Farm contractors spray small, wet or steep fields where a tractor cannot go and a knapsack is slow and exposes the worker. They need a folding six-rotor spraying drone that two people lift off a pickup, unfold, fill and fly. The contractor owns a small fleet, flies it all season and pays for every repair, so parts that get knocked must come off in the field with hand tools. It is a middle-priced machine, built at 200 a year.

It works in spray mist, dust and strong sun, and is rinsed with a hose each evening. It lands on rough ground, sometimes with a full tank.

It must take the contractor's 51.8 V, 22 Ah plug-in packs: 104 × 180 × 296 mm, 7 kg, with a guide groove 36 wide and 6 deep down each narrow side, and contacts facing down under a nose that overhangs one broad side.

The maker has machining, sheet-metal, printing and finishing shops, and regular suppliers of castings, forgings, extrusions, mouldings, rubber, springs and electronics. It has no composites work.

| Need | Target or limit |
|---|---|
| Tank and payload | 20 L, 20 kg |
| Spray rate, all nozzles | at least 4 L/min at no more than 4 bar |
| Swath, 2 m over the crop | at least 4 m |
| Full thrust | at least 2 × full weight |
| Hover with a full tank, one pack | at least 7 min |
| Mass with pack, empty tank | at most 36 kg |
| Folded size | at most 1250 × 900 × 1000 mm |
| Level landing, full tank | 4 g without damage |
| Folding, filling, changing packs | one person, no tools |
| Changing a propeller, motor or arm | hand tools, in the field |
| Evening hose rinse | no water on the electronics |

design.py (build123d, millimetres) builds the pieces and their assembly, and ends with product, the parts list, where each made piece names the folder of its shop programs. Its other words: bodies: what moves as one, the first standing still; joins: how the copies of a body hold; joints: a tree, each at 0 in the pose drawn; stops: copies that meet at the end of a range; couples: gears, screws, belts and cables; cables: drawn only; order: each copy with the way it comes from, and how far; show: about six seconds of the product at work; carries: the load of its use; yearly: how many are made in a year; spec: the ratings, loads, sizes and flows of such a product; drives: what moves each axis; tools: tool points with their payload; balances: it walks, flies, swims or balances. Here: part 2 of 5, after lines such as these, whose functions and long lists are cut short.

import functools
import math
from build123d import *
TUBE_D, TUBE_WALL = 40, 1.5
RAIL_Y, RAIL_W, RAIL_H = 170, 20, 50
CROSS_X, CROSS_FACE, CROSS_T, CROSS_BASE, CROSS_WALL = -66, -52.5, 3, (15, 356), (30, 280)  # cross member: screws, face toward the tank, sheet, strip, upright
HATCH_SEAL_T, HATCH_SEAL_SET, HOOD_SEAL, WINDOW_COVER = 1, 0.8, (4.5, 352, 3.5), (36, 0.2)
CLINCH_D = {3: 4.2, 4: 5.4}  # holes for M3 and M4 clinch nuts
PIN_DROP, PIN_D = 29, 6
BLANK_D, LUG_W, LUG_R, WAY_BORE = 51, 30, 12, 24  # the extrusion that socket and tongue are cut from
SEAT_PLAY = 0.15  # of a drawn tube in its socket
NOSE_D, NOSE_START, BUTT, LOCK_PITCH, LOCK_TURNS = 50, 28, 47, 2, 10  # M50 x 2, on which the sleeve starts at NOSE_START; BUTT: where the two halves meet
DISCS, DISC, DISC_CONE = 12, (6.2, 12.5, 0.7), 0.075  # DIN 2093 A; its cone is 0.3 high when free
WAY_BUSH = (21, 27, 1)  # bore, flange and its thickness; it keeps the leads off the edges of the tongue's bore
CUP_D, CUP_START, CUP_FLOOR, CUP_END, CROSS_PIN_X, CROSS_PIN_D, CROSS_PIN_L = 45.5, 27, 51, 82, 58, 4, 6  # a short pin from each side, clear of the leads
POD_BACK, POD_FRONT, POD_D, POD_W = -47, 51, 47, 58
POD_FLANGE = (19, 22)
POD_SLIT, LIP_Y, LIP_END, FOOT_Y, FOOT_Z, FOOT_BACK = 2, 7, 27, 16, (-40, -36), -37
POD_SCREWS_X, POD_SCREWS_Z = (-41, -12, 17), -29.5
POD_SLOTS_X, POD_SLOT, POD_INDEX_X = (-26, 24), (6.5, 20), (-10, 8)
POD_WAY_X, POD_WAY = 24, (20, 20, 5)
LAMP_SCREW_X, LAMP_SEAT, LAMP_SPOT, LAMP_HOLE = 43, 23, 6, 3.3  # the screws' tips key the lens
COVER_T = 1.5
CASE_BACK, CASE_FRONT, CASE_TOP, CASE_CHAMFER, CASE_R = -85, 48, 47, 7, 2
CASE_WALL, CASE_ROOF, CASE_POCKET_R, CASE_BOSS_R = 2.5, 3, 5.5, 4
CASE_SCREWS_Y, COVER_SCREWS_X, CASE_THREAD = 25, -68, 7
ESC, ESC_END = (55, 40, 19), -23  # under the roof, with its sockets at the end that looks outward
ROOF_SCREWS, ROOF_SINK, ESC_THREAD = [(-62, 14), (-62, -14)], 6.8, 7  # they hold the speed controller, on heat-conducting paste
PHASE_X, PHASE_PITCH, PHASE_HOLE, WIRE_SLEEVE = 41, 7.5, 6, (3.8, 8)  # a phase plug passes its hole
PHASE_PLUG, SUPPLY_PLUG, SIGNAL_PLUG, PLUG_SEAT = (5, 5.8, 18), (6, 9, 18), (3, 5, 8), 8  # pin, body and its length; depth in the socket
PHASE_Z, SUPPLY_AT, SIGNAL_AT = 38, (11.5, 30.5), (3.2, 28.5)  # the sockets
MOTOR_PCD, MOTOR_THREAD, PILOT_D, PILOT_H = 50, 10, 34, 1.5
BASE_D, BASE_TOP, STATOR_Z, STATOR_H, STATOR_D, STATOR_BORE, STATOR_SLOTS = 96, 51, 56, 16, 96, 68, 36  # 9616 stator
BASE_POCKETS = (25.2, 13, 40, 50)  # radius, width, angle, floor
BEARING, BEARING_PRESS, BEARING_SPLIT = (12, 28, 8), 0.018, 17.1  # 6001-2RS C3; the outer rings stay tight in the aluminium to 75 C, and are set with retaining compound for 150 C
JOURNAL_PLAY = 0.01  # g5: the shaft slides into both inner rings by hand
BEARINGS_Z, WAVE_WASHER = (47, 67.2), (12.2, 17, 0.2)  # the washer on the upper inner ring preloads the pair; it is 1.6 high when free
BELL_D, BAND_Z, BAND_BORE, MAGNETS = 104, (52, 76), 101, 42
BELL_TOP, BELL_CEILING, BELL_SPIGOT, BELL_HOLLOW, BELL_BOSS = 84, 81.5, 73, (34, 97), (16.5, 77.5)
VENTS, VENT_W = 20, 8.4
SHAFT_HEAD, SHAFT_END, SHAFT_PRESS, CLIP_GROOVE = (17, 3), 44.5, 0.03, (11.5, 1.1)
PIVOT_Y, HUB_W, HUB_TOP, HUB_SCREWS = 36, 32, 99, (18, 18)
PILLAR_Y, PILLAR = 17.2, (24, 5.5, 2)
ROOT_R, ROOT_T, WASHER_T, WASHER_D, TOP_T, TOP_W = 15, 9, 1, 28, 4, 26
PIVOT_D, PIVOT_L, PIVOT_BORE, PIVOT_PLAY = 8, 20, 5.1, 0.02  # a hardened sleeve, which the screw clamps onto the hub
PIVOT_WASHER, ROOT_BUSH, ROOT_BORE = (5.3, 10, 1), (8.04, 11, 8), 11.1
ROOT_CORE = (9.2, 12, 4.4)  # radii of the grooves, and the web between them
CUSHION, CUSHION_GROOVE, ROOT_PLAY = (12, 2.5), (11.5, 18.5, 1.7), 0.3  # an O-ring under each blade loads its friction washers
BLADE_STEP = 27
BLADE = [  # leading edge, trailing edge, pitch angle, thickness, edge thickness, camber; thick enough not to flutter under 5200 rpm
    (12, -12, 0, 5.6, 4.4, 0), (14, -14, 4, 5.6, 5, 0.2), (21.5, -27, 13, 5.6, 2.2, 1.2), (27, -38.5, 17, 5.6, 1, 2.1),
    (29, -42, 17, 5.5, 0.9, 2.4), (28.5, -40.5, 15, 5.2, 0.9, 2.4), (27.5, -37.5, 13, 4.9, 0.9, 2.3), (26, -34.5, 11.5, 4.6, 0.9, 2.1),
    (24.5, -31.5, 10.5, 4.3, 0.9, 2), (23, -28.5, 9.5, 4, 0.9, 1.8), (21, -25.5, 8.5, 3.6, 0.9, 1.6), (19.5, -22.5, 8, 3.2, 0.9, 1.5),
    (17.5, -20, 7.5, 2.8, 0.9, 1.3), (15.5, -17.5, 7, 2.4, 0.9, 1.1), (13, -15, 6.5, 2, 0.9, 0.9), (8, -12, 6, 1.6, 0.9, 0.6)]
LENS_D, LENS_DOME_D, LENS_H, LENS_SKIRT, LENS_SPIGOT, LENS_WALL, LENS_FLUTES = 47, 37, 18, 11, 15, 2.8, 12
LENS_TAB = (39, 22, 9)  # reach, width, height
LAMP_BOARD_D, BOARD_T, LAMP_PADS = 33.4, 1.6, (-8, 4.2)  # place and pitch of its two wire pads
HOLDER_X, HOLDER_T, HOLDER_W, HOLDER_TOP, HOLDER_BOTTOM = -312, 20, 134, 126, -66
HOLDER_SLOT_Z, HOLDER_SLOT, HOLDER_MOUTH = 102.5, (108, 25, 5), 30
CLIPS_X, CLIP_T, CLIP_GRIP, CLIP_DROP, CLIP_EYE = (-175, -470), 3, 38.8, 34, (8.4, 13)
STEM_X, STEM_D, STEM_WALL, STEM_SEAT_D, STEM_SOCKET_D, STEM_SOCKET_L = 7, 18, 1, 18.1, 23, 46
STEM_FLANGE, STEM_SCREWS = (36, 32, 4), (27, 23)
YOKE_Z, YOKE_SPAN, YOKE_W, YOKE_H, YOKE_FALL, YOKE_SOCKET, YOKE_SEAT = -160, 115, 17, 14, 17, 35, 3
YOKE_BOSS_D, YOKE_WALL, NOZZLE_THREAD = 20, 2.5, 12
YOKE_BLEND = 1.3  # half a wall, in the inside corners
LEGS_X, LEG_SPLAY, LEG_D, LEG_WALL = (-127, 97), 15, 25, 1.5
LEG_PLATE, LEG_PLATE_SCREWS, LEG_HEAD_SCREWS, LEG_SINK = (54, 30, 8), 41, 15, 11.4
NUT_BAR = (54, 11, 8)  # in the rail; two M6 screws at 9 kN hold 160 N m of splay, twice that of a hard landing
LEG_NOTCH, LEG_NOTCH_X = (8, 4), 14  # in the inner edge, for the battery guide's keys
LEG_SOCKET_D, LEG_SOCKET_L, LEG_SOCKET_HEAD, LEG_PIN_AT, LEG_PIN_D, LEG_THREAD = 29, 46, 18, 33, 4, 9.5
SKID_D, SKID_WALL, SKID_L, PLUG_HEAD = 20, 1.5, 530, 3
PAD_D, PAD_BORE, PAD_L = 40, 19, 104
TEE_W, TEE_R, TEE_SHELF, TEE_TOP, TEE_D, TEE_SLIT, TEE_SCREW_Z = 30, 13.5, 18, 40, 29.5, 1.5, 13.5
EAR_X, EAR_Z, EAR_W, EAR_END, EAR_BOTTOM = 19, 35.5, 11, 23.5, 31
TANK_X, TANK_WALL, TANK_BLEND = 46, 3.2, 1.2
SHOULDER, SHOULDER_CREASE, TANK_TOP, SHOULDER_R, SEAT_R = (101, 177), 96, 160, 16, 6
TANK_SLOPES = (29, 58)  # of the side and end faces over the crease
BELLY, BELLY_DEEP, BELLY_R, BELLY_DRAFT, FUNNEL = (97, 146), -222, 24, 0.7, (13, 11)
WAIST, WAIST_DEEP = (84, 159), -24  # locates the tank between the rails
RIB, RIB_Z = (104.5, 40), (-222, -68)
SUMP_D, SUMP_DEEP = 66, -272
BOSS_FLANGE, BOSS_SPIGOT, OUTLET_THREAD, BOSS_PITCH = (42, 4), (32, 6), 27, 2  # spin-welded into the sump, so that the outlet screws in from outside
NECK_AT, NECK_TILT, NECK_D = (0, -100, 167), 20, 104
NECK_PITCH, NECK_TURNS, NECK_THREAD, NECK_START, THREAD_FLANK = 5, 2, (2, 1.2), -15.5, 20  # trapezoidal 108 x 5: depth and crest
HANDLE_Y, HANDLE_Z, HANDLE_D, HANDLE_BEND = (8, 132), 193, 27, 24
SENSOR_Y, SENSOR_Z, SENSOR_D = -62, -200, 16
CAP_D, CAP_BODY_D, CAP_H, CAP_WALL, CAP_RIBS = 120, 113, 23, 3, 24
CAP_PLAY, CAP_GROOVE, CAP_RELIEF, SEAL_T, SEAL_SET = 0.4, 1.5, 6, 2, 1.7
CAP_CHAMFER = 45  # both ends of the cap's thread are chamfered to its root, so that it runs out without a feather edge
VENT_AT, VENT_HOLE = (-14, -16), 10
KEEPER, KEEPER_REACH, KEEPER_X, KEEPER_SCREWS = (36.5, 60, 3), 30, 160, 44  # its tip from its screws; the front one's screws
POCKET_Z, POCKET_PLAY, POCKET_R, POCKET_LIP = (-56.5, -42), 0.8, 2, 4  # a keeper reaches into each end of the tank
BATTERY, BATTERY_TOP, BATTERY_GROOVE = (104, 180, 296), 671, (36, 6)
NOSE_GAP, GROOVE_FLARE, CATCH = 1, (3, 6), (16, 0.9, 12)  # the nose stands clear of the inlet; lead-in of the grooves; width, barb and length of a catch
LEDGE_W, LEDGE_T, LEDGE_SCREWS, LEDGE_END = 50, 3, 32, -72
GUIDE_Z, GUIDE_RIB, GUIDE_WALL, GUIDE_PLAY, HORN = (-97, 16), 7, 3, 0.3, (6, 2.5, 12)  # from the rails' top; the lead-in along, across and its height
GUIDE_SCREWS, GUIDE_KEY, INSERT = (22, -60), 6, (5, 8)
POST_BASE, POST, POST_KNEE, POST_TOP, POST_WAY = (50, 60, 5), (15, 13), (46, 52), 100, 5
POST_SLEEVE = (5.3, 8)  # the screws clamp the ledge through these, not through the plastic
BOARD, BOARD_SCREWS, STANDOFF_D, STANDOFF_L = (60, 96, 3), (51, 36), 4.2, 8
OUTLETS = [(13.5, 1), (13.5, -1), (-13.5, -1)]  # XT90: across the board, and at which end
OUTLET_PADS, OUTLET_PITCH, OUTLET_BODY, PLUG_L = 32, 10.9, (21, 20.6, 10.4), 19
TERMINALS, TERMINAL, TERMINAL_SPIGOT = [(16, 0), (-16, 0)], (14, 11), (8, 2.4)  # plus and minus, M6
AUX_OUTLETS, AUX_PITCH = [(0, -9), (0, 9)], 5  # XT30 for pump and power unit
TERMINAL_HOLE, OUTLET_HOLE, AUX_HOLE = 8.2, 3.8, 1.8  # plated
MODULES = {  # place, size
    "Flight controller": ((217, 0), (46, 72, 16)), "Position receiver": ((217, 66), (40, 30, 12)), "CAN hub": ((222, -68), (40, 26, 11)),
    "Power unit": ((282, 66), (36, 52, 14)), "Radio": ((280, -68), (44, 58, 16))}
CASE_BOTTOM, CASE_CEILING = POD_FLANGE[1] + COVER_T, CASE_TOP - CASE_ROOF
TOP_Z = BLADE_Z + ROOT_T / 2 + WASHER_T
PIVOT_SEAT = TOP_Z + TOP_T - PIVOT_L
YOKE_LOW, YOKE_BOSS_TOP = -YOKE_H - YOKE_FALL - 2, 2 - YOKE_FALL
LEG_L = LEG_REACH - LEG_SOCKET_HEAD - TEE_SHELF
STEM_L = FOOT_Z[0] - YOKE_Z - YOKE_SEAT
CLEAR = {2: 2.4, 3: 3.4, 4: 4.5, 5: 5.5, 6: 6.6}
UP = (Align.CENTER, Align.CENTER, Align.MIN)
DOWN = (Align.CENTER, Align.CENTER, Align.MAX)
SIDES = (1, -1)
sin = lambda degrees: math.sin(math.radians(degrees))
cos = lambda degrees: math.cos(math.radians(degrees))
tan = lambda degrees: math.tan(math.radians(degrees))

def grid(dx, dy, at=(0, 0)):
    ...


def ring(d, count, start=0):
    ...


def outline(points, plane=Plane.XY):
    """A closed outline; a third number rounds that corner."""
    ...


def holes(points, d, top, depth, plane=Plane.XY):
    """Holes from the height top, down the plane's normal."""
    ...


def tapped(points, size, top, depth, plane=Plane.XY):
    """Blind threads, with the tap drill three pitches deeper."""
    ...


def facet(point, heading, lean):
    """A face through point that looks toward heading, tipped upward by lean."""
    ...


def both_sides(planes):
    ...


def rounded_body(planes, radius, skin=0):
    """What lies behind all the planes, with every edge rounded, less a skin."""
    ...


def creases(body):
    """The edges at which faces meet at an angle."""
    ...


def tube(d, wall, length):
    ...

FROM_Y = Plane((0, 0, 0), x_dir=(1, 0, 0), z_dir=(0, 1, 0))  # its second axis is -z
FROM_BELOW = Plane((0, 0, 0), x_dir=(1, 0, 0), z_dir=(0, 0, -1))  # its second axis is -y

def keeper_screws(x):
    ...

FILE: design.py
@functools.cache
def make_hose_clip():
    with BuildPart() as clip:
        with BuildSketch() as sketch:
            Circle(CLIP_GRIP / 2 + 2.2)
            Rectangle(4, CLIP_DROP, align=(Align.CENTER, Align.MAX))
            with Locations((0, -CLIP_DROP)):
                Circle(CLIP_EYE[1] / 2)
            fillet([v for v in sketch.vertices() if abs(abs(v.X) - 2) < 0.01], 2)
            Circle(CLIP_GRIP / 2, mode=Mode.SUBTRACT)
            with Locations((0, -CLIP_DROP)):
                Circle(CLIP_EYE[0] / 2, mode=Mode.SUBTRACT)
        extrude(amount=CLIP_T)
    return clip.part


@functools.cache
def make_blade_holder():
    """A plate of firm closed-cell EVA foam (100 kg/m3, 1.5 MPa), pushed onto the arm from the side with about 20 N; the tube's axis is the origin."""
    w, mouth = HOLDER_W / 2, HOLDER_MOUTH / 2
    with BuildPart() as holder:
        with BuildSketch():
            add(outline([(w, HOLDER_TOP, 16), (-w, HOLDER_TOP, 16), (-w, mouth + 10, 6), (-w + 14, mouth, 6), (0, mouth), (0, -mouth), (-w + 14, -mouth, 6), (-w, -mouth - 18, 8),
                         (-w + 24, HOLDER_BOTTOM, 10), (w - 20, HOLDER_BOTTOM, 12), (w, -4, 12)]))
            Circle(TUBE_D / 2 - 0.5, mode=Mode.SUBTRACT)
            with PolarLocations(TUBE_D / 2, 4, -90, 240):
                SlotOverall(24, 9, mode=Mode.SUBTRACT)  # reliefs that let the jaws spring
            with Locations((0, HOLDER_SLOT_Z)):
                RectangleRounded(*HOLDER_SLOT, mode=Mode.SUBTRACT)
        extrude(amount=HOLDER_T)
    return holder.part


# ---------------------------------------------------------------- motor pod
def pod_section():
    with BuildSketch(Plane.YZ) as section:
        Circle(POD_D / 2)
        with Locations((0, POD_FLANGE[0])):
            Rectangle(POD_W, POD_D, align=(Align.CENTER, Align.MIN))
        with Locations((0, FOOT_Z[0])):
            Rectangle(2 * LIP_Y, -FOOT_Z[0], align=(Align.CENTER, Align.MIN))
            Rectangle(2 * FOOT_Y, FOOT_Z[1] - FOOT_Z[0], align=(Align.CENTER, Align.MIN))
        with Locations((0, POD_FLANGE[1])):
            Rectangle(2 * POD_W, 2 * POD_D, align=(Align.CENTER, Align.MIN), mode=Mode.SUBTRACT)
        fillet([v for v in section.vertices() if abs(v.X) < FOOT_Y - 1], 1)
        Circle(TUBE_D / 2, mode=Mode.SUBTRACT)
    return section.sketch


def case_screws():
    return [(x, s * CASE_SCREWS_Y) for x in POD_SLOTS_X for s in SIDES]


def cover_screws():
    return [(COVER_SCREWS_X, s * CASE_SCREWS_Y) for s in SIDES]


def pod_way():
    with BuildSketch() as sketch:
        with Locations((POD_WAY_X, 0)):
            RectangleRounded(*POD_WAY)
    return sketch.sketch


def pod_slots():
    with BuildSketch(Plane.XZ) as sketch:
        with Locations(*[(x, 0) for x in POD_SLOTS_X]):
            SlotOverall(POD_SLOT[1], POD_SLOT[0], rotation=90)
    return sketch.sketch


@functools.cache
def make_pod_clamp():
    with BuildPart() as clamp:
        extrude(Pos(POD_BACK, 0, 0) * pod_section(), POD_FRONT - POD_BACK, dir=(1, 0, 0))
        Box(3 * POD_FRONT, POD_SLIT, POD_D, align=DOWN, mode=Mode.SUBTRACT)
        with Locations((LIP_END, 0, -POD_D / 2)):
            Box(POD_D, POD_W, POD_D, align=(Align.MIN, Align.CENTER, Align.MAX), mode=Mode.SUBTRACT)
        with Locations((FOOT_BACK, 0, FOOT_Z[1] + 1)):
            Box(POD_D, POD_W, POD_D, align=(Align.MAX, Align.CENTER, Align.MAX), mode=Mode.SUBTRACT)
        extrude(pod_slots(), POD_W, both=True, mode=Mode.SUBTRACT)  # the driver reaches the housing's screws through these
        extrude(pod_way(), POD_D, mode=Mode.SUBTRACT)
        holes(case_screws(), CLEAR[3], POD_FLANGE[1], POD_FLANGE[1] - POD_FLANGE[0])
        holes(grid(*STEM_SCREWS, (STEM_X, 0)), 3, FOOT_Z[1], FOOT_Z[1] - FOOT_Z[0])
        holes([(x, -POD_SCREWS_Z) for x in POD_SCREWS_X], CLEAR[4], LIP_Y, LIP_Y, FROM_Y)
        holes([(x, POD_SCREWS_Z) for x in POD_SCREWS_X], 4, LIP_Y, LIP_Y, Plane.XZ)
        holes([(x, 0) for x in (*POD_INDEX_X, LAMP_SCREW_X)], 3, POD_D / 2, POD_D, Plane.XZ)
        for plane in (Plane.XZ, FROM_Y):
            holes([(LAMP_SCREW_X, 0)], LAMP_SPOT, LAMP_SEAT + 1, 1, plane)
    return clamp.part


def case_outline():
    w = POD_W / 2
    half = [(CASE_FRONT, w, CASE_R), (CASE_BACK + CASE_CHAMFER, w, CASE_R), (CASE_BACK, w - CASE_CHAMFER, CASE_R)]
    return outline([*half, *((x, -y, r) for x, y, r in half[::-1])])


def case_pocket():
    with BuildSketch() as pocket:
        add(case_outline())
        offset(amount=-CASE_WALL, kind=Kind.INTERSECTION)
        with Locations(*case_screws(), *cover_screws()):
            Circle(CASE_BOSS_R, mode=Mode.SUBTRACT)
        offset(amount=-CASE_POCKET_R)
        offset(amount=CASE_POCKET_R)
    return pocket.sketch


def phase_holes():
    return [(PHASE_X, k * PHASE_PITCH) for k in (-1, 0, 1)]


@functools.cache
def make_esc_cover():
    with BuildPart() as cover:
        extrude(case_outline(), COVER_T)
        extrude(pod_way(), COVER_T, mode=Mode.SUBTRACT)
        holes(case_screws() + cover_screws(), CLEAR[3], COVER_T, COVER_T)
    return cover.part


@functools.cache
def make_esc_housing():
    with BuildPart() as case:
        extrude(Pos(0, 0, CASE_BOTTOM) * case_outline(), CASE_TOP - CASE_BOTTOM)
        extrude(case_pocket(), CASE_CEILING, dir=(0, 0, 1), mode=Mode.SUBTRACT)
        holes([(0, 0)], PILOT_D, CASE_TOP, CASE_ROOF)
        holes(ring(MOTOR_PCD, 4, 45), CLEAR[4], CASE_TOP, CASE_ROOF)
        holes(phase_holes(), PHASE_HOLE, CASE_TOP, CASE_ROOF)
        with Locations(*[(*p, CASE_TOP) for p in ROOF_SCREWS]):
            CounterSinkHole(CLEAR[3] / 2, ROOF_SINK / 2, CASE_ROOF, counter_sink_angle=90)
        tapped(case_screws() + cover_screws(), 3, -CASE_BOTTOM, CASE_THREAD, FROM_BELOW)
    return case.part


def base_pockets():
    radius, width, angle, _ = BASE_POCKETS
    with BuildSketch() as pockets:
        for k in range(4):
            SlotArc(Edge.make_circle(radius, start_angle=90 * k - angle / 2, end_angle=90 * k + angle / 2), width)
    return pockets.sketch


def base_profile():
    """Outside from the pilot up, and inside from the top down, as radius and height."""
    low, top, seat, hub = CASE_TOP - PILOT_H, BEARINGS_Z[1] + BEARING[2], (BEARING[1] - BEARING_PRESS) / 2, STATOR_BORE / 2 - 0.02
    pilot, waist = PILOT_D / 2 - 0.03, BEARING[1] / 2 - 2
    outside = [(pilot - 0.4, low), (pilot, low + 0.4), (pilot, CASE_TOP), (BASE_D / 2, CASE_TOP), (BASE_D / 2, BASE_TOP), (hub + 1.5, BASE_TOP), (hub + 1.5, STATOR_Z), (hub, STATOR_Z),
               (hub, STATOR_Z + STATOR_H - 0.6), (hub - 0.6, STATOR_Z + STATOR_H), (seat + 3.5, STATOR_Z + STATOR_H), (seat + 3.5, top - 0.4), (seat + 3.1, top)]
    inside = [(seat + 0.4, top), (seat, top - 0.4), (seat, BEARINGS_Z[1]), (waist, BEARINGS_Z[1]), (waist, BEARINGS_Z[0] + BEARING[2]), (seat, BEARINGS_Z[0] + BEARING[2]),
              (seat, low + 0.4), (seat + 0.4, low)]
    return outside, inside


@functools.cache
def make_motor_base():
    outside, inside = base_profile()
    with BuildPart() as base:
        revolve(outline(outside + inside, Plane.XZ), Axis.Z)
        extrude(Pos(0, 0, BASE_POCKETS[3]) * base_pockets(), BELL_TOP, dir=(0, 0, 1), mode=Mode.SUBTRACT)
        holes(phase_holes(), PHASE_HOLE, BASE_TOP, BASE_TOP - CASE_TOP)
        tapped(ring(MOTOR_PCD, 4, 45), 4, -CASE_TOP, MOTOR_THREAD, FROM_BELOW)
    return base.part


def bell_profile():
    """From the bore's lower end outward and up, as radius and height."""
    bore, spigot, r = BEARING[0] / 2, BAND_BORE / 2 - 0.02, BELL_D / 2
    return [(bore, BELL_SPIGOT), (spigot - 0.4, BELL_SPIGOT), (spigot, BELL_SPIGOT + 0.4), (spigot, BAND_Z[1]), (r, BAND_Z[1]), (r, BELL_TOP - 1), (r - 1, BELL_TOP), (bore, BELL_TOP)]


@functools.cache
def make_bell_cap():
    boss, hub = BELL_BOSS
    inner, outer = (d / 2 for d in BELL_HOLLOW)
    with BuildPart() as bell:
        revolve(outline(bell_profile(), Plane.XZ), Axis.Z)
        revolve(outline([(0, BELL_SPIGOT), (outer, BELL_SPIGOT), (outer, BELL_CEILING), (inner, BELL_CEILING), (inner, hub), (boss / 2, hub), (boss / 2, BAND_Z[1]), (0, BAND_Z[1])], Plane.XZ),
                Axis.Z, mode=Mode.SUBTRACT)
        with Locations((0, 0, BELL_CEILING)):
            with PolarLocations(BELL_D / 2, VENTS):
                Box(2 * VENT_W, VENT_W, BELL_CEILING - BELL_SPIGOT, align=DOWN, mode=Mode.SUBTRACT)
        holes(grid(*HUB_SCREWS), 4, BELL_TOP, BELL_TOP - hub)
    return bell.part


def shaft_profile():
    """From the lower end up, as radius and height."""
    r, head, groove = (BEARING[0] - JOURNAL_PLAY) / 2, SHAFT_HEAD[0] / 2 - 0.02, CLIP_GROOVE[0] / 2
    seat, top, clip = (BEARING[0] + SHAFT_PRESS) / 2, BELL_TOP + SHAFT_HEAD[1], BEARINGS_Z[0] - CLIP_GROOVE[1]
    return [(0, SHAFT_END), (r - 0.4, SHAFT_END), (r, SHAFT_END + 0.4), (r, clip), (groove, clip), (groove, BEARINGS_Z[0]), (r, BEARINGS_Z[0]), (r, BAND_Z[1] - 0.5), (seat, BAND_Z[1]),
            (seat, BELL_TOP), (head, BELL_TOP), (head, top - 0.5), (head - 0.5, top), (0, top)]


@functools.cache
def make_motor_shaft():
    with BuildPart() as shaft:
        revolve(outline(shaft_profile(), Plane.XZ), Axis.Z)
    return shaft.part


PIVOTS = [(0, s * PIVOT_Y) for s in SIDES]


def hub_outline():
    with BuildSketch(Plane.XY.offset(BELL_TOP)) as sketch:
        SlotCenterToCenter(2 * PIVOT_Y, HUB_W, rotation=90)
    return sketch.sketch


def hub_pillars():
    with BuildSketch() as pillars:
        with Locations(*[(0, s * PILLAR_Y) for s in SIDES]):
            RectangleRounded(*PILLAR)
    return pillars.sketch


@functools.cache
def make_prop_hub():
    with BuildPart() as hub:
        extrude(hub_outline(), HUB_TOP - BELL_TOP)
        extrude(Pos(0, 0, HUB_TOP) * hub_pillars(), TOP_Z - HUB_TOP)
        holes([(0, 0)], SHAFT_HEAD[0], TOP_Z, TOP_Z - BELL_TOP)
        holes(grid(*HUB_SCREWS), CLEAR[4], HUB_TOP, HUB_TOP - BELL_TOP)
        with BuildSketch(Plane.XY.offset(HUB_TOP)):
            with Locations(*PIVOTS):
                Circle(CUSHION_GROOVE[1] / 2)
                Circle(CUSHION_GROOVE[0] / 2, mode=Mode.SUBTRACT)
        extrude(amount=-CUSHION_GROOVE[2], mode=Mode.SUBTRACT)
        holes(PIVOTS, PIVOT_D, HUB_TOP, HUB_TOP - PIVOT_SEAT)
        holes(PIVOTS, 5, PIVOT_SEAT, PIVOT_SEAT - BELL_TOP)
    return hub.part


@functools.cache
def make_hub_plate():
    with BuildPart() as plate:
        with BuildSketch():
            SlotCenterToCenter(2 * PIVOT_Y, TOP_W, rotation=90)
        extrude(amount=TOP_T)
        holes(PIVOTS, PIVOT_D, TOP_T, TOP_T)
    return plate.part


def pivot_profile():
    """From the lower end up, as radius and height."""
    r, lead = (PIVOT_D - PIVOT_PLAY) / 2, 0.2
    return [(r - lead, 0), (r, lead), (r, PIVOT_L)]


def make_pivot_sleeve():
    with BuildPart() as sleeve:
        revolve(outline([(PIVOT_BORE / 2, 0), *pivot_profile(), (PIVOT_BORE / 2, PIVOT_L)], Plane.XZ), Axis.Z)
    return sleeve.part


def blade_line(station, hand, side):
    """A spline from the leading to the trailing edge: the suction face (side 1), the pressure face (-1) or the camber line (0)."""
    lead, trail, angle, thick, edge, camber = BLADE[station]
    points = []
    for t in (0, 0.04, 0.14, 0.3, 0.5, 0.7, 0.87, 1):
        y, fat = lead + (trail - lead) * t, math.sin(math.pi * t**0.62) if t < 1 else 0
        points.append(Vector(station * BLADE_STEP, hand * y, y * tan(angle) + 4 * camber * t * (1 - t) + side * (edge + (thick - edge) * fat) / 2))
    return Edge.make_spline(points, parameters=[0, 0.06, 0.16, 0.31, 0.5, 0.7, 0.87, 1])


@functools.cache
def blade(hand):
    """The pivot is the origin."""
    sections = []
    for station in range(len(BLADE)):
        upper, lower = blade_line(station, hand, 1), blade_line(station, hand, -1)
        sections.append(Face(Wire([upper, Edge.make_line(upper @ 1, lower @ 1), lower, Edge.make_line(lower @ 0, upper @ 0)])))
    h = ROOT_T / 2
    with BuildPart() as wing:
        loft(sections)
        revolve(outline([(0, -h), (ROOT_R - 0.15, -h), (ROOT_R, 0), (ROOT_R - 0.15, h), (0, h)], Plane.XZ), Axis.Z)
        inner, outer, web = ROOT_CORE
        for s in SIDES:  # a narrow groove in each face keeps the root from voiding
            revolve(outline([(inner, s * h), (inner + 0.1, s * web / 2), (outer - 0.1, s * web / 2), (outer, s * h)], Plane.XZ), Axis.Z, mode=Mode.SUBTRACT)
        holes([(0, 0)], ROOT_BORE, h, ROOT_T)
    return wing.part


def make_blade_ccw():
    return blade(1)


def make_blade_cw():
    return blade(-1)


@functools.cache
def make_lamp_lens(drilled=True):
    """It looks along z from the clamp's end face; the tab that shields the slit points along x."""
    r, dome, spigot, w = LENS_D / 2, LENS_DOME_D / 2, TUBE_D / 2 - 0.1, LENS_WALL
    reach, width, high = LENS_TAB
    lean = tan(1.5)
    with BuildPart() as lens:
        revolve(outline([(0, LENS_H), (dome - 0.5, LENS_H - 2, 6), (dome, w), (r - 2.4, w), (r - 2.4 + 8 * lean, LENS_SKIRT), (r - LENS_SKIRT * lean, LENS_SKIRT), (r, 0), (spigot, 0),
                         (spigot - 0.15, -LENS_SPIGOT), (spigot - w + 0.15, -LENS_SPIGOT), (spigot - w - 0.1, 0), (dome - w, 0), (dome - w - 0.45, LENS_H - 2 - w + 0.2, 3.5), (0, LENS_H - w)], Plane.XZ), Axis.Z)
        with PolarLocations(r - 0.5, LENS_FLUTES, 180 / LENS_FLUTES):
            Cone(1.6, 1.3, LENS_SKIRT, align=UP)
        extrude(outline([(r - 1.2, -3), (r - 3.4, -width / 2), (reach, -width / 2, 3), (reach, width / 2, 3), (r - 3.4, width / 2), (r - 1.2, 3)]), high, taper=1.5)
        extrude(outline([(r + 1.5, 2.4 - width / 2, 1), (reach - 2.4, 2.4 - width / 2, 1), (reach - 2.4, width / 2 - 2.4, 1), (r + 1.5, width / 2 - 2.4, 1)]), high - 2.4, taper=1.5, mode=Mode.SUBTRACT)
        if drilled:
            holes([(0, LAMP_SCREW_X - POD_FRONT)], LAMP_HOLE, r, 2 * r, Plane.XZ)
    return lens.part


@functools.cache
def make_lamp_board():
    with BuildPart() as board:
        Cylinder(LAMP_BOARD_D / 2, BOARD_T, align=UP)
    return board.part


# ---------------------------------------------------------------- nozzle stems
def stem_core():
    return Solid.make_cone(STEM_D / 2 - 0.1, STEM_D / 2 - 0.6, STEM_SOCKET_L)


@functools.cache
def make_stem_socket(reamed=True):
    """Its flange lies on z = 0, and the socket rises from it."""
    length, width, thick = STEM_FLANGE
    with BuildPart() as socket:
        with BuildSketch():
            RectangleRounded(length, width, 4)
        extrude(amount=thick, taper=2)
        Cone(STEM_SOCKET_D / 2 + 0.3, STEM_SOCKET_D / 2 - 0.3, STEM_SOCKET_L, align=UP)
        fillet(socket.edges().filter_by(GeomType.CIRCLE).filter_by(lambda e: e.radius > STEM_D / 2 and abs(e.center().Z - thick) < 0.01), 1)
        holes(grid(*STEM_SCREWS), CLEAR[3], thick, thick)
        if reamed:
            holes([(0, 0)], STEM_SEAT_D, STEM_SOCKET_L, STEM_SOCKET_L)
        else:
            add(stem_core(), mode=Mode.SUBTRACT)
    return socket.part


@functools.cache
def make_stem_tube():
    return tube(STEM_D, STEM_WALL, STEM_L)


def yoke_underside():
    """All that lies under the yoke, whose lower edge is the mould's parting."""
    half = [(STEM_SOCKET_D / 2 + 1, -YOKE_H - 2), (YOKE_SPAN - YOKE_BOSS_D / 2 - 1, YOKE_LOW), (2 * YOKE_SPAN, YOKE_LOW), (2 * YOKE_SPAN, -YOKE_SPAN)]
    with BuildPart() as under:
        extrude(outline([*half, *((-x, z) for x, z in half[::-1])], Plane.XZ), YOKE_SPAN, both=True)
    return under.part


def yoke_beam(side, start, end, inset):
    rows, edge = [], max(3 - inset, 0)
    for x in (start, end):
        top, half = -YOKE_FALL * x / YOKE_SPAN - inset, YOKE_W / 2 - 0.6 - inset
        rows.append(outline([(-half - 0.8, top - 2 * YOKE_H), (half + 0.8, top - 2 * YOKE_H), (half, top, edge), (-half, top, edge)], Plane.YZ.offset(side * x)))
    with BuildPart() as beam:
        loft(rows)
    return beam.part


def yoke_channel():
    """The hollow under one arm, from the socket to the nozzle's boss, with every edge rounded."""
    r, boss = STEM_SOCKET_D / 2 + YOKE_BLEND, YOKE_BOSS_D / 2 + YOKE_BLEND
    with BuildPart() as channel:
        add(yoke_beam(1, 0, YOKE_SPAN, YOKE_WALL + YOKE_BLEND))
        split(bisect_by=Plane.XY.offset(YOKE_LOW))
        with Locations((0, 0, YOKE_LOW)):
            Cone(r - 0.6, r + 1.6, 2 * YOKE_SOCKET, rotation=(0, 0, 90), align=UP, mode=Mode.SUBTRACT)
            with Locations((YOKE_SPAN, 0)):
                Cone(boss - 1.2, boss - 0.2, YOKE_SOCKET, align=UP, mode=Mode.SUBTRACT)
        offset(amount=YOKE_BLEND, kind=Kind.ARC)
    return channel.part


@functools.cache
def make_nozzle_yoke(cut=True):
    """The ridge of its two arms is the origin."""
    r, low, boss_top, ends = STEM_SOCKET_D / 2, YOKE_LOW, YOKE_BOSS_TOP, [(s * YOKE_SPAN, 0) for s in SIDES]
    boss, roof = YOKE_BOSS_D / 2, YOKE_SEAT - YOKE_WALL - 0.5
    with BuildPart() as yoke:
        for s in SIDES:
            add(yoke_beam(s, 0, YOKE_SPAN, 0))
        with Locations((0, 0, low)):
            Cone(r + 0.8, r - 0.3, YOKE_SOCKET - low, rotation=(0, 0, 90), align=UP)
            with PolarLocations(YOKE_SPAN, 2):
                Cone(boss, boss - 0.8, 2 * (boss_top - low), align=UP)
        add(yoke_underside(), mode=Mode.SUBTRACT)
        under_ridge = lambda p: -YOKE_FALL * abs(p.X) / YOKE_SPAN - p.Z
        fillet([edge for edge in creases(yoke.part) if -1 < under_ridge(edge @ 0.5) < YOKE_H - 2], YOKE_BLEND)  # where the arms meet socket and bosses
        holes(ends, YOKE_BOSS_D + 4 * YOKE_BLEND, YOKE_SOCKET, YOKE_SOCKET - boss_top)
        revolve(outline([(0, low), (r - 2, low), (r - 2.8, roof, YOKE_BLEND), (0, roof)], Plane.XZ), Axis.Z, mode=Mode.SUBTRACT)
        with PolarLocations(0, 2):
            add(yoke_channel(), mode=Mode.SUBTRACT)
        if cut:
            holes([(0, 0)], STEM_SEAT_D, YOKE_SOCKET, YOKE_SOCKET - YOKE_SEAT)
            holes(ends, NOZZLE_THREAD, boss_top, boss_top - low)
        else:
            with Locations((0, 0, YOKE_SEAT)):
                Cone(STEM_D / 2 - 0.6, STEM_D / 2 - 0.1, YOKE_SOCKET - YOKE_SEAT, align=UP, mode=Mode.SUBTRACT)
            with Locations(*[(*p, low) for p in ends]):
                Cone(4.85, 5.05, boss_top - low, align=UP, mode=Mode.SUBTRACT)
    return yoke.part


# ---------------------------------------------------------------- landing gear
LEG_HEADS = [(0, s * LEG_HEAD_SCREWS / 2) for s in SIDES]
LEG_PLATE_HOLES = [(s * LEG_PLATE_SCREWS / 2, 0) for s in SIDES]
LEG_FACE = Plane(Rot(-LEG_SPLAY, 0, 0))  # the socket's slanted top, in its own coordinates


@functools.cache
def make_leg_plate():
    length, width, thick = LEG_PLATE
    with BuildPart() as plate:
        with BuildSketch():
            RectangleRounded(length, width, 6)
            with Locations(*[(s * LEG_NOTCH_X, -width / 2) for s in SIDES]):
                RectangleRounded(LEG_NOTCH[0], 2 * LEG_NOTCH[1], 1, mode=Mode.SUBTRACT)
        extrude(amount=thick)
        holes(LEG_PLATE_HOLES, CLEAR[6], thick, thick)
        with Locations(*[(*p, thick) for p in LEG_HEADS]):
            CounterSinkHole(CLEAR[5] / 2, LEG_SINK / 2, counter_sink_angle=90)
    return plate.part


def make_nut_bar():
    length, width, thick = NUT_BAR
    with BuildPart() as bar:
        with BuildSketch():
            RectangleRounded(length, width, 2)
        extrude(amount=thick)
        holes(LEG_PLATE_HOLES, 6, thick, thick)
    return bar.part


@functools.cache
def make_leg_socket():
    """The leg runs down -z from the middle of the slanted top."""
    r, bore = LEG_SOCKET_D / 2, (LEG_D + SEAT_PLAY) / 2
    with BuildPart() as socket:
        revolve(outline([(0, r), (r, r), (r, 0.5 - LEG_SOCKET_L), (r - 0.5, -LEG_SOCKET_L), (bore + 0.5, -LEG_SOCKET_L), (bore, 0.5 - LEG_SOCKET_L), (bore, -LEG_SOCKET_HEAD), (0, -LEG_SOCKET_HEAD)], Plane.XZ), Axis.Z)
        split(bisect_by=LEG_FACE, keep=Keep.BOTTOM)
        tapped(LEG_HEADS, 5, 0, LEG_THREAD, LEG_FACE)
        holes([(0, -LEG_PIN_AT)], LEG_PIN_D, r, 2 * r, Plane.YZ)
    return socket.part


@functools.cache
def make_leg_tube():
    with BuildPart() as leg:
        add(tube(LEG_D, LEG_WALL, LEG_L))
        holes([(0, LEG_L - LEG_PIN_AT + LEG_SOCKET_HEAD)], LEG_PIN_D, LEG_D / 2, LEG_D, Plane.YZ)
    return leg.part


def tee_strap():
    """The tee seen along the skid."""
    with BuildSketch(Plane.YZ) as strap:
        Circle(TEE_R)
        add(outline([(TEE_R, 0), (TEE_W / 2, 8), (TEE_W / 2, TEE_TOP), (-TEE_W / 2, TEE_TOP), (-TEE_W / 2, 8), (-TEE_R, 0)]))
    return strap.sketch

def tee_collar():
    """The tee's socket and ear, seen along the leg."""
    with BuildSketch() as collar:
        Circle(TEE_D / 2)
        Rectangle(EAR_END, EAR_W, align=(Align.MIN, Align.CENTER))
        fillet([v for v in collar.vertices() if 0 < v.X < EAR_X and abs(v.Y) > 1], 3.2)
    return collar.sketch


@functools.cache
def make_skid_tee():
    with BuildPart() as tee:
        extrude(tee_strap(), TEE_W / 2, both=True)
        split(bisect_by=Plane.XY.offset(TEE_SHELF), keep=Keep.BOTTOM)
        extrude(Pos(0, 0, TEE_SHELF) * tee_collar(), TEE_TOP - TEE_SHELF)
        with Locations((TEE_W / 2, 0, EAR_BOTTOM)):
            Box(TEE_W, TEE_W, TEE_TOP, align=(Align.MIN, Align.CENTER, Align.MAX), mode=Mode.SUBTRACT)
        holes([(0, 0)], LEG_D, TEE_TOP, TEE_TOP - TEE_SHELF)
        holes([(0, 0)], SKID_D, TEE_W / 2, TEE_W, Plane.YZ)
        Box(3 * TEE_W, TEE_SLIT, TEE_TOP, align=UP, mode=Mode.SUBTRACT)
        holes([(0, -TEE_SCREW_Z)], CLEAR[4], TEE_W / 2, TEE_W / 2, FROM_Y)
        holes([(0, TEE_SCREW_Z)], 4, TEE_W / 2, TEE_W / 2, Plane.XZ)
        holes([(EAR_X, -EAR_Z)], CLEAR[3], EAR_W / 2, EAR_W / 2, FROM_Y)
        holes([(EAR_X, EAR_Z)], 3, EAR_W / 2, EAR_W / 2, Plane.XZ)
    return tee.part


@functools.cache
def make_skid_tube():
    return tube(SKID_D, SKID_WALL, SKID_L - 2 * PLUG_HEAD)


@functools.cache
def make_skid_pad():
    return tube(PAD_D, (PAD_D - PAD_BORE) / 2, PAD_L)


# ---------------------------------------------------------------- tank
NECK = Pos(*NECK_AT) * Rot(NECK_TILT, 0, 0)  # the neck's lip
SENSOR = Pos(BELLY[0], SENSOR_Y, 0) * Rot(0, BELLY_DRAFT, 0) * Pos(0, 0, SENSOR_Z) * Rot(0, 90, 0)  # beside the rib, so that it passes the floor's edge when the tank is lifted out
NECK_WASTE = 8  # the lid that is moulded on the neck and cut off


def box_faces(half, low, high, lean=0):
    x, y = half
    return [facet((x, 0, 0), 0, lean), facet((-x, 0, 0), 180, lean), *both_sides([facet((0, y, 0), 90, lean)]), facet((0, 0, low), 0, -90), facet((0, 0, high), 0, 90)]


def thread_turn(root, tip, crest):
    """One right-handed turn of a trapezoidal ridge that rises from the radius root to tip."""
    foot = crest / 2 + (tip - root) * tan(THREAD_FLANK)
    with BuildPart() as turn:
        sweep(outline([(root, -foot), (tip, -crest / 2), (tip, crest / 2), (root, foot)], Plane.XZ), path=Edge.make_helix(NECK_PITCH, NECK_PITCH, root), is_frenet=True)
    return turn.part


def keeper_pocket(screws_x, side):
    """The faces of the room for one keeper, which comes from that side."""
    end = screws_x - TANK_X - side * (KEEPER_REACH + POCKET_PLAY)
    return [facet((end, 0, 0), 90 + 90 * side, 0), facet((side * 2 * BELLY[0], 0, 0), 90 - 90 * side, 0), *both_sides([facet((0, KEEPER[1] / 2 + POCKET_PLAY, 0), 90, 0)]),
            facet((0, 0, POCKET_Z[0]), 0, -90), facet((0, 0, POCKET_Z[1]), 0, 90)]


@functools.cache
def tank_body(skin):
    """The tank as it is moulded, less a skin."""
    side_slope, end_slope = TANK_SLOPES
    roof = both_sides([facet((0, SHOULDER[1], SHOULDER_CREASE), 90, 90 - side_slope)]) + [facet((s * (SHOULDER[0] - 6), 0, TANK_TOP - 44), 90 - 90 * s, 90 - end_slope) for s in SIDES]
    funnel = both_sides([facet((0, BELLY[1], BELLY_DEEP), 90, FUNNEL[1] - 90)]) + [facet((s * BELLY[0], 0, BELLY_DEEP - 12), 90 - 90 * s, FUNNEL[0] - 90) for s in SIDES]
    rib = [facet((RIB[0], 0, 0), 0, 0), facet((0, 0, 0), 180, 0), *both_sides([facet((RIB[0], RIB[1], 0), 80, 0)]), facet((0, 0, RIB_Z[0]), 0, -90), facet((0, 0, RIB_Z[1]), 0, 90)]
    with BuildPart() as handle:
        with BuildLine() as path:
            FilletPolyline((0, HANDLE_Y[0], SHOULDER_CREASE), (0, HANDLE_Y[0], HANDLE_Z), (0, HANDLE_Y[1], HANDLE_Z), (0, HANDLE_Y[1], SHOULDER_CREASE), radius=HANDLE_BEND)
        with BuildSketch(Plane.XY.offset(SHOULDER_CREASE)):
            with Locations((0, HANDLE_Y[0])):
                Circle(HANDLE_D / 2 - skin)
        sweep(path=path.line)
    with BuildPart() as tank:
        add(rounded_body(box_faces(SHOULDER, -2 * SHOULDER_R, TANK_TOP, 0.5) + roof, SHOULDER_R, skin))
        split(bisect_by=Plane.XY.offset(skin))
        fillet(creases(tank.part), SEAT_R - skin)  # it leaves a flat seat 10 wide on each rail
        add(rounded_body(box_faces(BELLY, SUMP_DEEP + 20, 60, -BELLY_DRAFT) + funnel, BELLY_R, skin))
        add(rounded_body(box_faces(WAIST, WAIST_DEEP, 40), 9, skin))
        add(rounded_body(rib, 6, skin))
        add(handle.part)
        revolve(outline([(0, BELLY_DEEP), (SUMP_D / 2 + 12 - skin, BELLY_DEEP), (SUMP_D / 2 - skin, SUMP_DEEP + skin, 8 - skin), (0, SUMP_DEEP + skin)], Plane.XZ), Axis.Z)
        add(NECK * Solid.revolve(outline([(0, -70), (NECK_D / 2 - skin, -70), (NECK_D / 2 - skin, NECK_WASTE - skin, 6 - skin), (0, NECK_WASTE - skin)], Plane.XZ).face(), 360, Axis.Z))
        fillet(creases(tank.part), TANK_BLEND + skin)
        for screws_x, side in zip((KEEPER_X, CROSS_X), SIDES):
            add(rounded_body(keeper_pocket(screws_x, side), POCKET_R, -skin), mode=Mode.SUBTRACT)
        fillet(creases(tank.part), POCKET_LIP - skin)
        if not skin:
            ridge = thread_turn(NECK_D / 2 - 0.4, NECK_D / 2 + NECK_THREAD[0], NECK_THREAD[1])
            for k in range(NECK_TURNS):
                add(NECK * Pos(0, 0, NECK_START + k * NECK_PITCH) * Rot(0, 0, 90) * ridge)
    return tank.part


def make_tank():
    with BuildPart() as tank:
        add(tank_body(0))
        add(tank_body(TANK_WALL), mode=Mode.SUBTRACT)
        with Locations(NECK):
            Cylinder(NECK_D / 2 + 3, 2 * NECK_WASTE, align=UP, mode=Mode.SUBTRACT)
        holes([(0, 0)], BOSS_SPIGOT[0], -SUMP_DEEP, 2 * TANK_WALL, FROM_BELOW)
        holes([(0, 0)], SENSOR_D, 1, 2 * TANK_WALL, Plane(SENSOR))
    return tank.part


CAP_THREAD_Z = NECK_START - SEAL_SET + 0.1  # where its groove crosses +y; it bears on the ridge's underside
CAP_THREAD_R = NECK_D / 2 + NECK_THREAD[0] + CAP_PLAY


def cap_bore():
    """From the mouth over the thread's crest to the relief, as radius and place."""
    crest, relief, low = NECK_D / 2 + CAP_PLAY, CAP_THREAD_R + 0.1, CAP_WALL - CAP_H
    run = (relief - crest) * tan(CAP_CHAMFER)
    return [(relief, low), (crest, low + run), (crest, -CAP_RELIEF - run), (relief, -CAP_RELIEF), (relief, 0)]


def make_tank_cap(threaded=True):
    """z = 0 is the inside of its lid."""
    r, ((mouth, low), (bore, start), *_) = CAP_BODY_D / 2, cap_bore()
    with BuildPart() as cap:
        revolve(outline([(0, 0), (bore - 0.5, 0), (bore - 0.2, start), (mouth - 0.2, low), (r + 0.4, low), (r, CAP_WALL + 1, 2.5), (bore - 2, CAP_WALL + 1), (bore - 3, CAP_WALL), (0, CAP_WALL)], Plane.XZ), Axis.Z)
        with Locations((0, 0, low)):
            with PolarLocations(r + 1, CAP_RIBS):
                Cone(CAP_D / 2 - r - 1, CAP_D / 2 - r - 1.6, CAP_H - 3, align=UP)
        holes([VENT_AT], VENT_HOLE, CAP_WALL, CAP_WALL)
        if threaded:
            revolve(outline([(0, low), *cap_bore(), (0, 0)], Plane.XZ), Axis.Z, mode=Mode.SUBTRACT)
            groove = thread_turn(bore - 0.3, CAP_THREAD_R, CAP_GROOVE)
            for k in range(-2, 3):
                add(Pos(0, 0, CAP_THREAD_Z + k * NECK_PITCH) * Rot(0, 0, 90) * groove, mode=Mode.SUBTRACT)
    return cap.part


def make_cap_seal():
    return tube(2 * CAP_THREAD_R + 0.4, 8, SEAL_T)


def make_tank_keeper():
    """It reaches along -x into a pocket of the tank, and holds it down and in place. Its screws stand on x = 0."""
    length, width, thick = KEEPER
    with BuildPart() as keeper:
        with BuildSketch():
            with Locations((length / 2 - KEEPER_REACH, 0)):
                RectangleRounded(length, width, 4)
        extrude(amount=thick)
        holes(keeper_screws(0), CLEAR[4], thick, thick)
    return keeper.part


# ---------------------------------------------------------------- battery bay
LEDGE_HOLES = [(s * LEDGE_SCREWS / 2, 0) for s in SIDES]
GUIDE_HOLES = [(s * GUIDE_SCREWS[0] / 2, GUIDE_SCREWS[1]) for s in SIDES]
GUIDE_W = BATTERY_GROOVE[0] - 2 * GUIDE_PLAY


@functools.cache
def make_battery_ledge():
    """The rail's middle is the origin; it reaches along -y, and ties the top of the battery's guide to the rail."""
    half = [(LEDGE_W / 2, RAIL_W / 2 + 1, 3), (LEDGE_W / 2, -POST_BASE[1] + RAIL_W / 2, 8), (GUIDE_W / 2, LEDGE_END, 3)]
    with BuildPart() as ledge:
        extrude(outline([*half, *((-x, y, r) for x, y, r in half[::-1])]), LEDGE_T)
        holes(LEDGE_HOLES, CLEAR[5], LEDGE_T, LEDGE_T)
        holes(GUIDE_HOLES, CLEAR[4], LEDGE_T, LEDGE_T)
        holes([(0, 0)], POST_WAY, LEDGE_T, LEDGE_T)
    return ledge.part


def make_battery_guide():
    """A braced rib, drawn from the same origin as the ledge. The pack's groove slides down it and sits on its tapered horn; its heel bears on the rail's web and is keyed into the leg plate"""
    (low, top), (along_x, across, rise), t = GUIDE_Z, HORN, GUIDE_WALL
    tip = BATTERY[1] / 2 - BATTERY_GROOVE[1] + GUIDE_PLAY - RAIL_Y
    rib, web, edge, boss = tip + GUIDE_RIB, -RAIL_W / 2, -LEG_PLATE[1] / 2 - GUIDE_PLAY, INSERT[1] + t
    with BuildPart() as guide:
        extrude(outline([(tip, low), (tip, top - rise), (tip + across, top), (rib, top), (rib + t, 0), (web, 0), (web, -RAIL_H), (edge, -RAIL_H), (edge, -RAIL_H - GUIDE_KEY), (rib, low)], Plane.YZ), GUIDE_W / 2, both=True)
        extrude(outline([(web - t, -t, 3), (web - t, t + 1 - RAIL_H, 3), (rib, low + t + 1, 3), (rib, -boss, 3), (GUIDE_SCREWS[1] + INSERT[0], -boss, 3), (GUIDE_SCREWS[1] + 2 * INSERT[0], -t, 3)], Plane.YZ),
                GUIDE_W, both=True, mode=Mode.SUBTRACT)
        for s in SIDES:
            extrude(outline([(s * GUIDE_W / 2, top - rise), (s * GUIDE_W / 2, top), (s * (GUIDE_W / 2 - along_x), top)], Plane.XZ), RAIL_Y, both=True, mode=Mode.SUBTRACT)
        with Locations(*[(s * LEG_NOTCH_X, edge, -RAIL_H) for s in SIDES]):
            Box(LEG_NOTCH[0] - 2 * GUIDE_PLAY, LEG_NOTCH[1] - GUIDE_PLAY, GUIDE_KEY, align=(Align.CENTER, Align.MIN, Align.MAX))
        with Locations((0, tip, 0)):
            Box(CATCH[0] + 1, 4 * CATCH[1], CATCH[2] + 1, align=DOWN, mode=Mode.SUBTRACT)  # the notch for the pack's catch
        holes(GUIDE_HOLES, INSERT[0], 0, INSERT[1] + 1)
    return guide.part


POST_PATH = [(0, 0), (0, POST_BASE[2] + 5), POST_KNEE, (POST_KNEE[0], POST_TOP)]
WHIP = (6, 36)  # the radio's dipole inside the post


@functools.cache
def make_antenna_post():
    """The rail's middle is the origin; the post is cranked outward, along y."""
    width, deep = POST
    with BuildPart() as post:
        with BuildSketch():
            with Locations((0, RAIL_W / 2 - POST_BASE[1] / 2)):
                RectangleRounded(*POST_BASE[:2], 3)
        extrude(amount=POST_BASE[2])
        d, (knee, rise) = deep / 2, POST_KNEE
        extrude(outline([(-d, 0), (d, 0), (d, POST_PATH[1][1] - 3), (knee + d, rise - 3), (knee + d, POST_TOP - 3), (knee + d - 3, POST_TOP), (knee - d, POST_TOP),
                         (knee - d, rise + 3), (-d, POST_PATH[1][1] + 3)], Plane.YZ), width / 2, both=True)
        with BuildLine(Plane.YZ) as channel:
            FilletPolyline(*POST_PATH, radius=10)
        with BuildSketch():
            Circle(POST_WAY / 2)
        sweep(path=channel.line, mode=Mode.SUBTRACT)
        holes([(0, knee)], WHIP[0] + 0.3, POST_TOP, WHIP[1] + 1)
        holes(LEDGE_HOLES, POST_SLEEVE[1] + 0.2, POST_BASE[2], POST_BASE[2])
    return post.part


@functools.cache
def make_power_board():
    with BuildPart() as board:
        with BuildSketch():
            RectangleRounded(*BOARD)
        extrude(amount=BOARD_T)
        holes(grid(*BOARD_SCREWS), 3.2, BOARD_T, BOARD_T)
        holes(TERMINALS, TERMINAL_HOLE, BOARD_T, BOARD_T)
        holes([(x + s * OUTLET_PITCH / 2, end * OUTLET_PADS) for x, end in OUTLETS for s in SIDES], OUTLET_HOLE, BOARD_T, BOARD_T)
        holes([(x + s * AUX_PITCH / 2, y) for x, y in AUX_OUTLETS for s in SIDES], AUX_HOLE, BOARD_T, BOARD_T)
    return board.part


# ---------------------------------------------------------------- bought: fasteners and bearings
@functools.cache
def screw(standard, d, length):
    head, high, key = {"ISO4762": {2: (3.8, 2, 1.5), 3: (5.5, 3, 2.5), 4: (7, 4, 3), 5: (8.5, 5, 4), 6: (10, 6, 5)}, "ISO7380": {3: (5.7, 1.65, 2), 4: (7.6, 2.2, 2.5), 5: (9.5, 2.75, 3)},
                       "ISO10642": {3: (6.72, 1.86, 2), 5: (11.2, 3.1, 3)}}[standard][d]
    r, h, tip = d / 2, head / 2, 0.12 * d
    shank = [(0, -length), (r - tip, -length), (r, tip - length)]
    crown = {"ISO4762": [(r, 0), (h, 0), (h, 0.9 * high), (h - 0.1 * high, high), (0, high)],
             "ISO7380": [(r, 0), (h, 0), (h, 0.15 * high), (0.9 * h, 0.45 * high), (0.7 * h, 0.78 * high), (0.42 * h, high), (0, high)],
             "ISO10642": [(r, -high), (h, 0), (0, 0)]}[standard]
    with BuildPart() as part:
        revolve(outline(shank + crown, Plane.XZ), Axis.Z)
        with BuildSketch(Plane.XY.offset(crown[-1][1])):
            RegularPolygon(key / 2, 6, major_radius=False)
        extrude(amount=-0.55 * high, mode=Mode.SUBTRACT)
    return part.part


def set_screw(d, length):
    """ISO 4026; its top is z = 0."""
    with BuildPart() as part:
        Cylinder(d / 2, length, align=DOWN)
        chamfer(part.edges().filter_by(GeomType.CIRCLE), 0.12 * d)
        with BuildSketch():
            RegularPolygon(d / 4, 6, major_radius=False)
        extrude(amount=-2 * d / 3, mode=Mode.SUBTRACT)
    return part.part


@functools.cache
def shoulder_screw(length):
    """ISO 7379, 6 mm shoulder with an M5 thread; the shoulder's end is z = 0."""
    r = PIN_D / 2 - 0.01
    with BuildPart() as part:
        revolve(outline([(0, -9.5), (2, -9.5), (2.5, -9), (2.5, -2.4), (1.93, -2.4), (1.93, 0), (r - 0.18, 0), (r, 0.18), (r, length), (5, length), (5, length + 4.1), (4.6, length + 4.5), (0, length + 4.5)], Plane.XZ), Axis.Z)
        with BuildSketch(Plane.XY.offset(length + 4.5)):
            RegularPolygon(1.5, 6, major_radius=False)
        extrude(amount=-2.4, mode=Mode.SUBTRACT)
    return part.part


@functools.cache
def lock_nut(d):
    flats, metal, high = {4: (7, 3.2, 5), 5: (8, 4.7, 6.2)}[d]
    with BuildPart() as nut:
        with BuildSketch():
            RegularPolygon(flats / 2, 6, major_radius=False)
        extrude(amount=metal)
        with Locations((0, 0, metal)):
            Cone(0.47 * flats, 0.4 * flats, high - metal, align=UP)
        holes([(0, 0)], d, high, high)
    return nut.part


@functools.cache
def dowel(d, length):
    with BuildPart() as pin:
        Cylinder(d / 2, length, align=UP)
        chamfer(pin.edges().filter_by(GeomType.CIRCLE), d / 10)
    return pin.part


@functools.cache
def spring_pin(d, length):
    """ISO 8752, as driven in."""
    with BuildPart() as pin:
        Cylinder(d / 2, length, align=UP)
        chamfer(pin.edges().filter_by(GeomType.CIRCLE), d / 5, d / 10)
        Cylinder(0.3 * d, length, align=UP, mode=Mode.SUBTRACT)
        Box(d, 0.12 * d, length, align=(Align.MIN, Align.CENTER, Align.MIN), mode=Mode.SUBTRACT)
    return pin.part


@functools.cache
def clinch_nut(d):
    body, high = {3: (6.3, 1.5), 4: (7.9, 2)}[d]
    with BuildPart() as nut:
        revolve(outline([(d / 2, high), (body / 2, high), (body / 2, 0), (CLINCH_D[d] / 2, 0), (CLINCH_D[d] / 2, -0.9), (d / 2, -0.9)], Plane.XZ), Axis.Z)
    return nut.part


@functools.cache
def o_ring(bore, cord):
    with BuildPart() as seal:
        Torus((bore + cord) / 2, cord / 2)
    return seal.part


@functools.cache
def bush(bore, d, length):
    return tube(d, (d - bore) / 2, length)


def wire_sleeve(hole):
    return bush(WIRE_SLEEVE[0], hole + 0.2, WIRE_SLEEVE[1])


def make_guide_insert():
    """Heat-set, M4; its top is z = 0."""
    with BuildPart() as insert:
        Cylinder(INSERT[0] / 2, INSERT[1], align=DOWN)
        holes([(0, 0)], 4, 0, INSERT[1])
    return insert.part


def make_disc_spring():
    """As it is squeezed; its outer edge lies on z = 0."""
    bore, d, t = DISC
    with BuildPart() as disc:
        revolve(outline([(d / 2, 0), (d / 2, t), (bore / 2, t + DISC_CONE), (bore / 2, DISC_CONE)], Plane.XZ), Axis.Z)
    return disc.part


def make_wave_washer():
    """Three waves, squeezed between the upper bearing and the bell."""
    bore, d, t = WAVE_WASHER
    wave = (BAND_Z[1] - BEARINGS_Z[1] - BEARING[2] - t) / 2
    rims = [Edge.make_spline([(r * cos(a), r * sin(a), wave + wave * cos(3 * a)) for a in range(0, 360, 10)], periodic=True) for r in (bore / 2, d / 2)]
    with BuildPart() as washer:
        extrude(Face.make_surface_from_curves(*rims), t, dir=(0, 0, 1))
    return washer.part


def make_way_bush():
    """Its flange lies on z = 0, and its rounded mouth stands out of the far side of the wall."""
    (bore, flange, t), r, low = WAY_BUSH, WAY_BORE / 2 + 0.02, BUTT - CUP_FLOOR - 1
    with BuildPart() as liner:
        revolve(outline([(bore / 2, t, 0.9), (flange / 2, t), (flange / 2, 0), (r, 0), (r, low + 1), (r - 0.4, low), (bore / 2, low, 0.9)], Plane.XZ), Axis.Z)
    return liner.part


def make_hood_seal():
    with BuildPart() as strip:
        Box(*HOOD_SEAL, align=(Align.MIN, Align.CENTER, Align.MIN))
    return strip.part


def make_window_cover():
    with BuildPart() as cover:
        Cylinder(WINDOW_COVER[0] / 2, WINDOW_COVER[1], align=UP)
    return cover.part


def make_circlip():
    """DIN 471, 12 x 1."""
    inner = CLIP_GROOVE[0] / 2
    with BuildPart() as clip:
        with BuildSketch():
            with Locations((0, 0.36)):
                Circle(inner + 1.44)
            with Locations((0, -0.6 * inner)):
                Rectangle(10.1, inner, align=(Align.CENTER, Align.MAX))
            Circle(inner + 2.7, mode=Mode.INTERSECT)
            Circle(inner, mode=Mode.SUBTRACT)
            Rectangle(3.3, 2 * inner, align=(Align.CENTER, Align.MAX), mode=Mode.SUBTRACT)
            with Locations((-3.35, -6.3), (3.35, -6.3)):
                Circle(0.8, mode=Mode.SUBTRACT)
        extrude(amount=1)
    return clip.part


@functools.cache
def cable_grommet(hole, bore, panel):
    r = hole / 2
    with BuildPart() as grommet:
        revolve(outline([(bore / 2, 2), (r + 2.5, 2, 0.8), (r + 2.5, 0), (r, 0), (r, -panel), (r + 1, -panel), (r - 0.5, -panel - 2), (bore / 2, -panel - 2)], Plane.XZ), Axis.Z)
    return grommet.part


@functools.cache
def make_skid_plug():
    r = SKID_D / 2
    with BuildPart() as plug:
        revolve(outline([(0, PLUG_HEAD), (r, PLUG_HEAD, 1), (r, 0), (r - SKID_WALL + 0.25, 0), (r - SKID_WALL + 0.25, -9), (r - SKID_WALL - 0.3, -11), (r - 2.7, -11), (r - 2.7, 0), (0, 0)], Plane.XZ), Axis.Z)
    return plug.part


# ---------------------------------------------------------------- bought: motor kit and electrics
def make_stator():
    r, bore = STATOR_D / 2, STATOR_BORE / 2
    with BuildPart() as stator:
        with BuildSketch(Plane.XY.offset(STATOR_Z)):
            Circle(bore + 3.5)
            with PolarLocations(r - 0.8, STATOR_SLOTS):
                Rectangle(1.4, 6.6)
            Circle(bore, mode=Mode.SUBTRACT)
        extrude(amount=STATOR_H)
        with Locations((0, 0, STATOR_Z + STATOR_H / 2)):
            with PolarLocations(bore + 3, STATOR_SLOTS):
                Box(r - bore - 4.4, 5.8, STATOR_H + 4, align=(Align.MIN, Align.CENTER, Align.CENTER))  # the coils
    return stator.part


def make_magnet_ring():
    with BuildPart() as band:
        with Locations((0, 0, BAND_Z[0])):
            add(tube(BELL_D, (BELL_D - BAND_BORE) / 2, BAND_Z[1] - BAND_Z[0]))
        with Locations((0, 0, STATOR_Z)):
            with PolarLocations(STATOR_D / 2 + 0.5, MAGNETS):
                Box(2.4, 5.6, STATOR_H, align=(Align.MIN, Align.CENTER, Align.MIN))
    return band.part


ESC_SOCKETS = {PHASE_PLUG: [(y, PHASE_Z) for _, y in phase_holes()], SUPPLY_PLUG: [(s * SUPPLY_AT[0], SUPPLY_AT[1]) for s in SIDES], SIGNAL_PLUG: [(s * SIGNAL_AT[0], SIGNAL_AT[1]) for s in SIDES]}


def make_speed_controller():
    """Potted in its case; drawn in the pod's coordinates."""
    with BuildPart() as case:
        with Locations((ESC_END, 0, CASE_CEILING)):
            Box(*ESC, align=(Align.MAX, Align.CENTER, Align.MAX))
        fillet(case.edges().filter_by(Axis.Z), 2)
        tapped(ROOF_SCREWS, 3, CASE_CEILING, ESC_THREAD)
        for plug, places in ESC_SOCKETS.items():
            holes(places, plug[0], ESC_END, PLUG_SEAT + 0.5, Plane.YZ)
    return case.part


def lead_plug(size):
    """A round plug whose shoulder lies on z = 0; its sprung pin grips the socket."""
    pin, body, length = size
    r = pin / 2 + 0.02
    with BuildPart() as plug:
        revolve(outline([(0, -PLUG_SEAT), (r - 0.5, -PLUG_SEAT), (r, 0.5 - PLUG_SEAT), (r, 0), (body / 2, 0), (body / 2, length, 0.4), (0, length)], Plane.XZ), Axis.Z)
    return plug.part


@functools.cache
def module(size):
    """A potted or cased unit with a lid seam and a row of sockets at each end."""
    length, width, high = size
    with BuildPart() as case:
        with BuildSketch():
            RectangleRounded(length, width, 3)
        extrude(amount=high)
        chamfer(case.edges().group_by(Axis.Z)[-1], 1)
        with Locations((0, 0, high)):
            Box(length - 10, width - 10, 1, mode=Mode.SUBTRACT)
        with Locations((0, 0, high / 2)):
            with GridLocations(length, 9, 2, int(width // 11)):
                Box(3, 7, 4, mode=Mode.SUBTRACT)
    return case.part


def make_radio():
    size = MODULES["Radio"][1]
    with BuildPart() as radio:
        add(module(size))
        with BuildSketch(Plane.XY.offset(size[2])):
            Circle(15)
            Circle(6, mode=Mode.SUBTRACT)
            with PolarLocations(10, 7):
                Rectangle(13, 1.5, rotation=25, mode=Mode.SUBTRACT)  # the fan
        extrude(amount=-6, mode=Mode.SUBTRACT)
    return radio.part


@functools.cache
def make_position_antenna():
    with BuildPart() as antenna:
        revolve(outline([(0, -8), (3.2, -8), (3.2, 0), (13.5, 0), (12.5, 32, 4), (0, 32)], Plane.XZ), Axis.Z)
    return antenna.part


def xt_shape(width, high, plane):
    """The keyed section of the XT plugs."""
    w, h, key = width / 2, high / 2, high / 4
    return outline([(-w, -h), (w - key, -h), (w, key - h), (w, h - key), (w - key, h), (-w, h)], plane)


@functools.cache
def make_motor_outlet():
    """XT90, lying on the board and open toward y."""
    width, length, high = OUTLET_BODY
    with BuildPart() as outlet:
        with Locations((0, 4, 0)):
            Box(width, length, high, align=(Align.CENTER, Align.MIN, Align.MIN))
        extrude(Pos(0, 4 + length, high / 2) * xt_shape(width - 2, high - 2, Plane.XZ), 11, dir=(0, -1, 0), mode=Mode.SUBTRACT)
        with GridLocations(OUTLET_PITCH, 0, 2, 1):
            Box(3.4, 6, 6.5, align=(Align.CENTER, Align.MIN, Align.MIN))
    return outlet.part


@functools.cache
def make_motor_plug():
    width, length, high = OUTLET_BODY
    mouth = Pos(0, 4 + length, high / 2)
    with BuildPart() as plug:
        extrude(mouth * xt_shape(width - 1.96, high - 1.96, Plane.XZ), 10.5, dir=(0, -1, 0))
        extrude(mouth * xt_shape(width, high, Plane.XZ), PLUG_L, dir=(0, 1, 0))
    return plug.part


@functools.cache
def make_aux_outlet():
    """XT30, upright."""
    with BuildPart() as outlet:
        extrude(xt_shape(10.2, 5.2, Plane.XY), 4)
        extrude(xt_shape(8.6, 3.6, Plane.XY), 10)
    return outlet.part
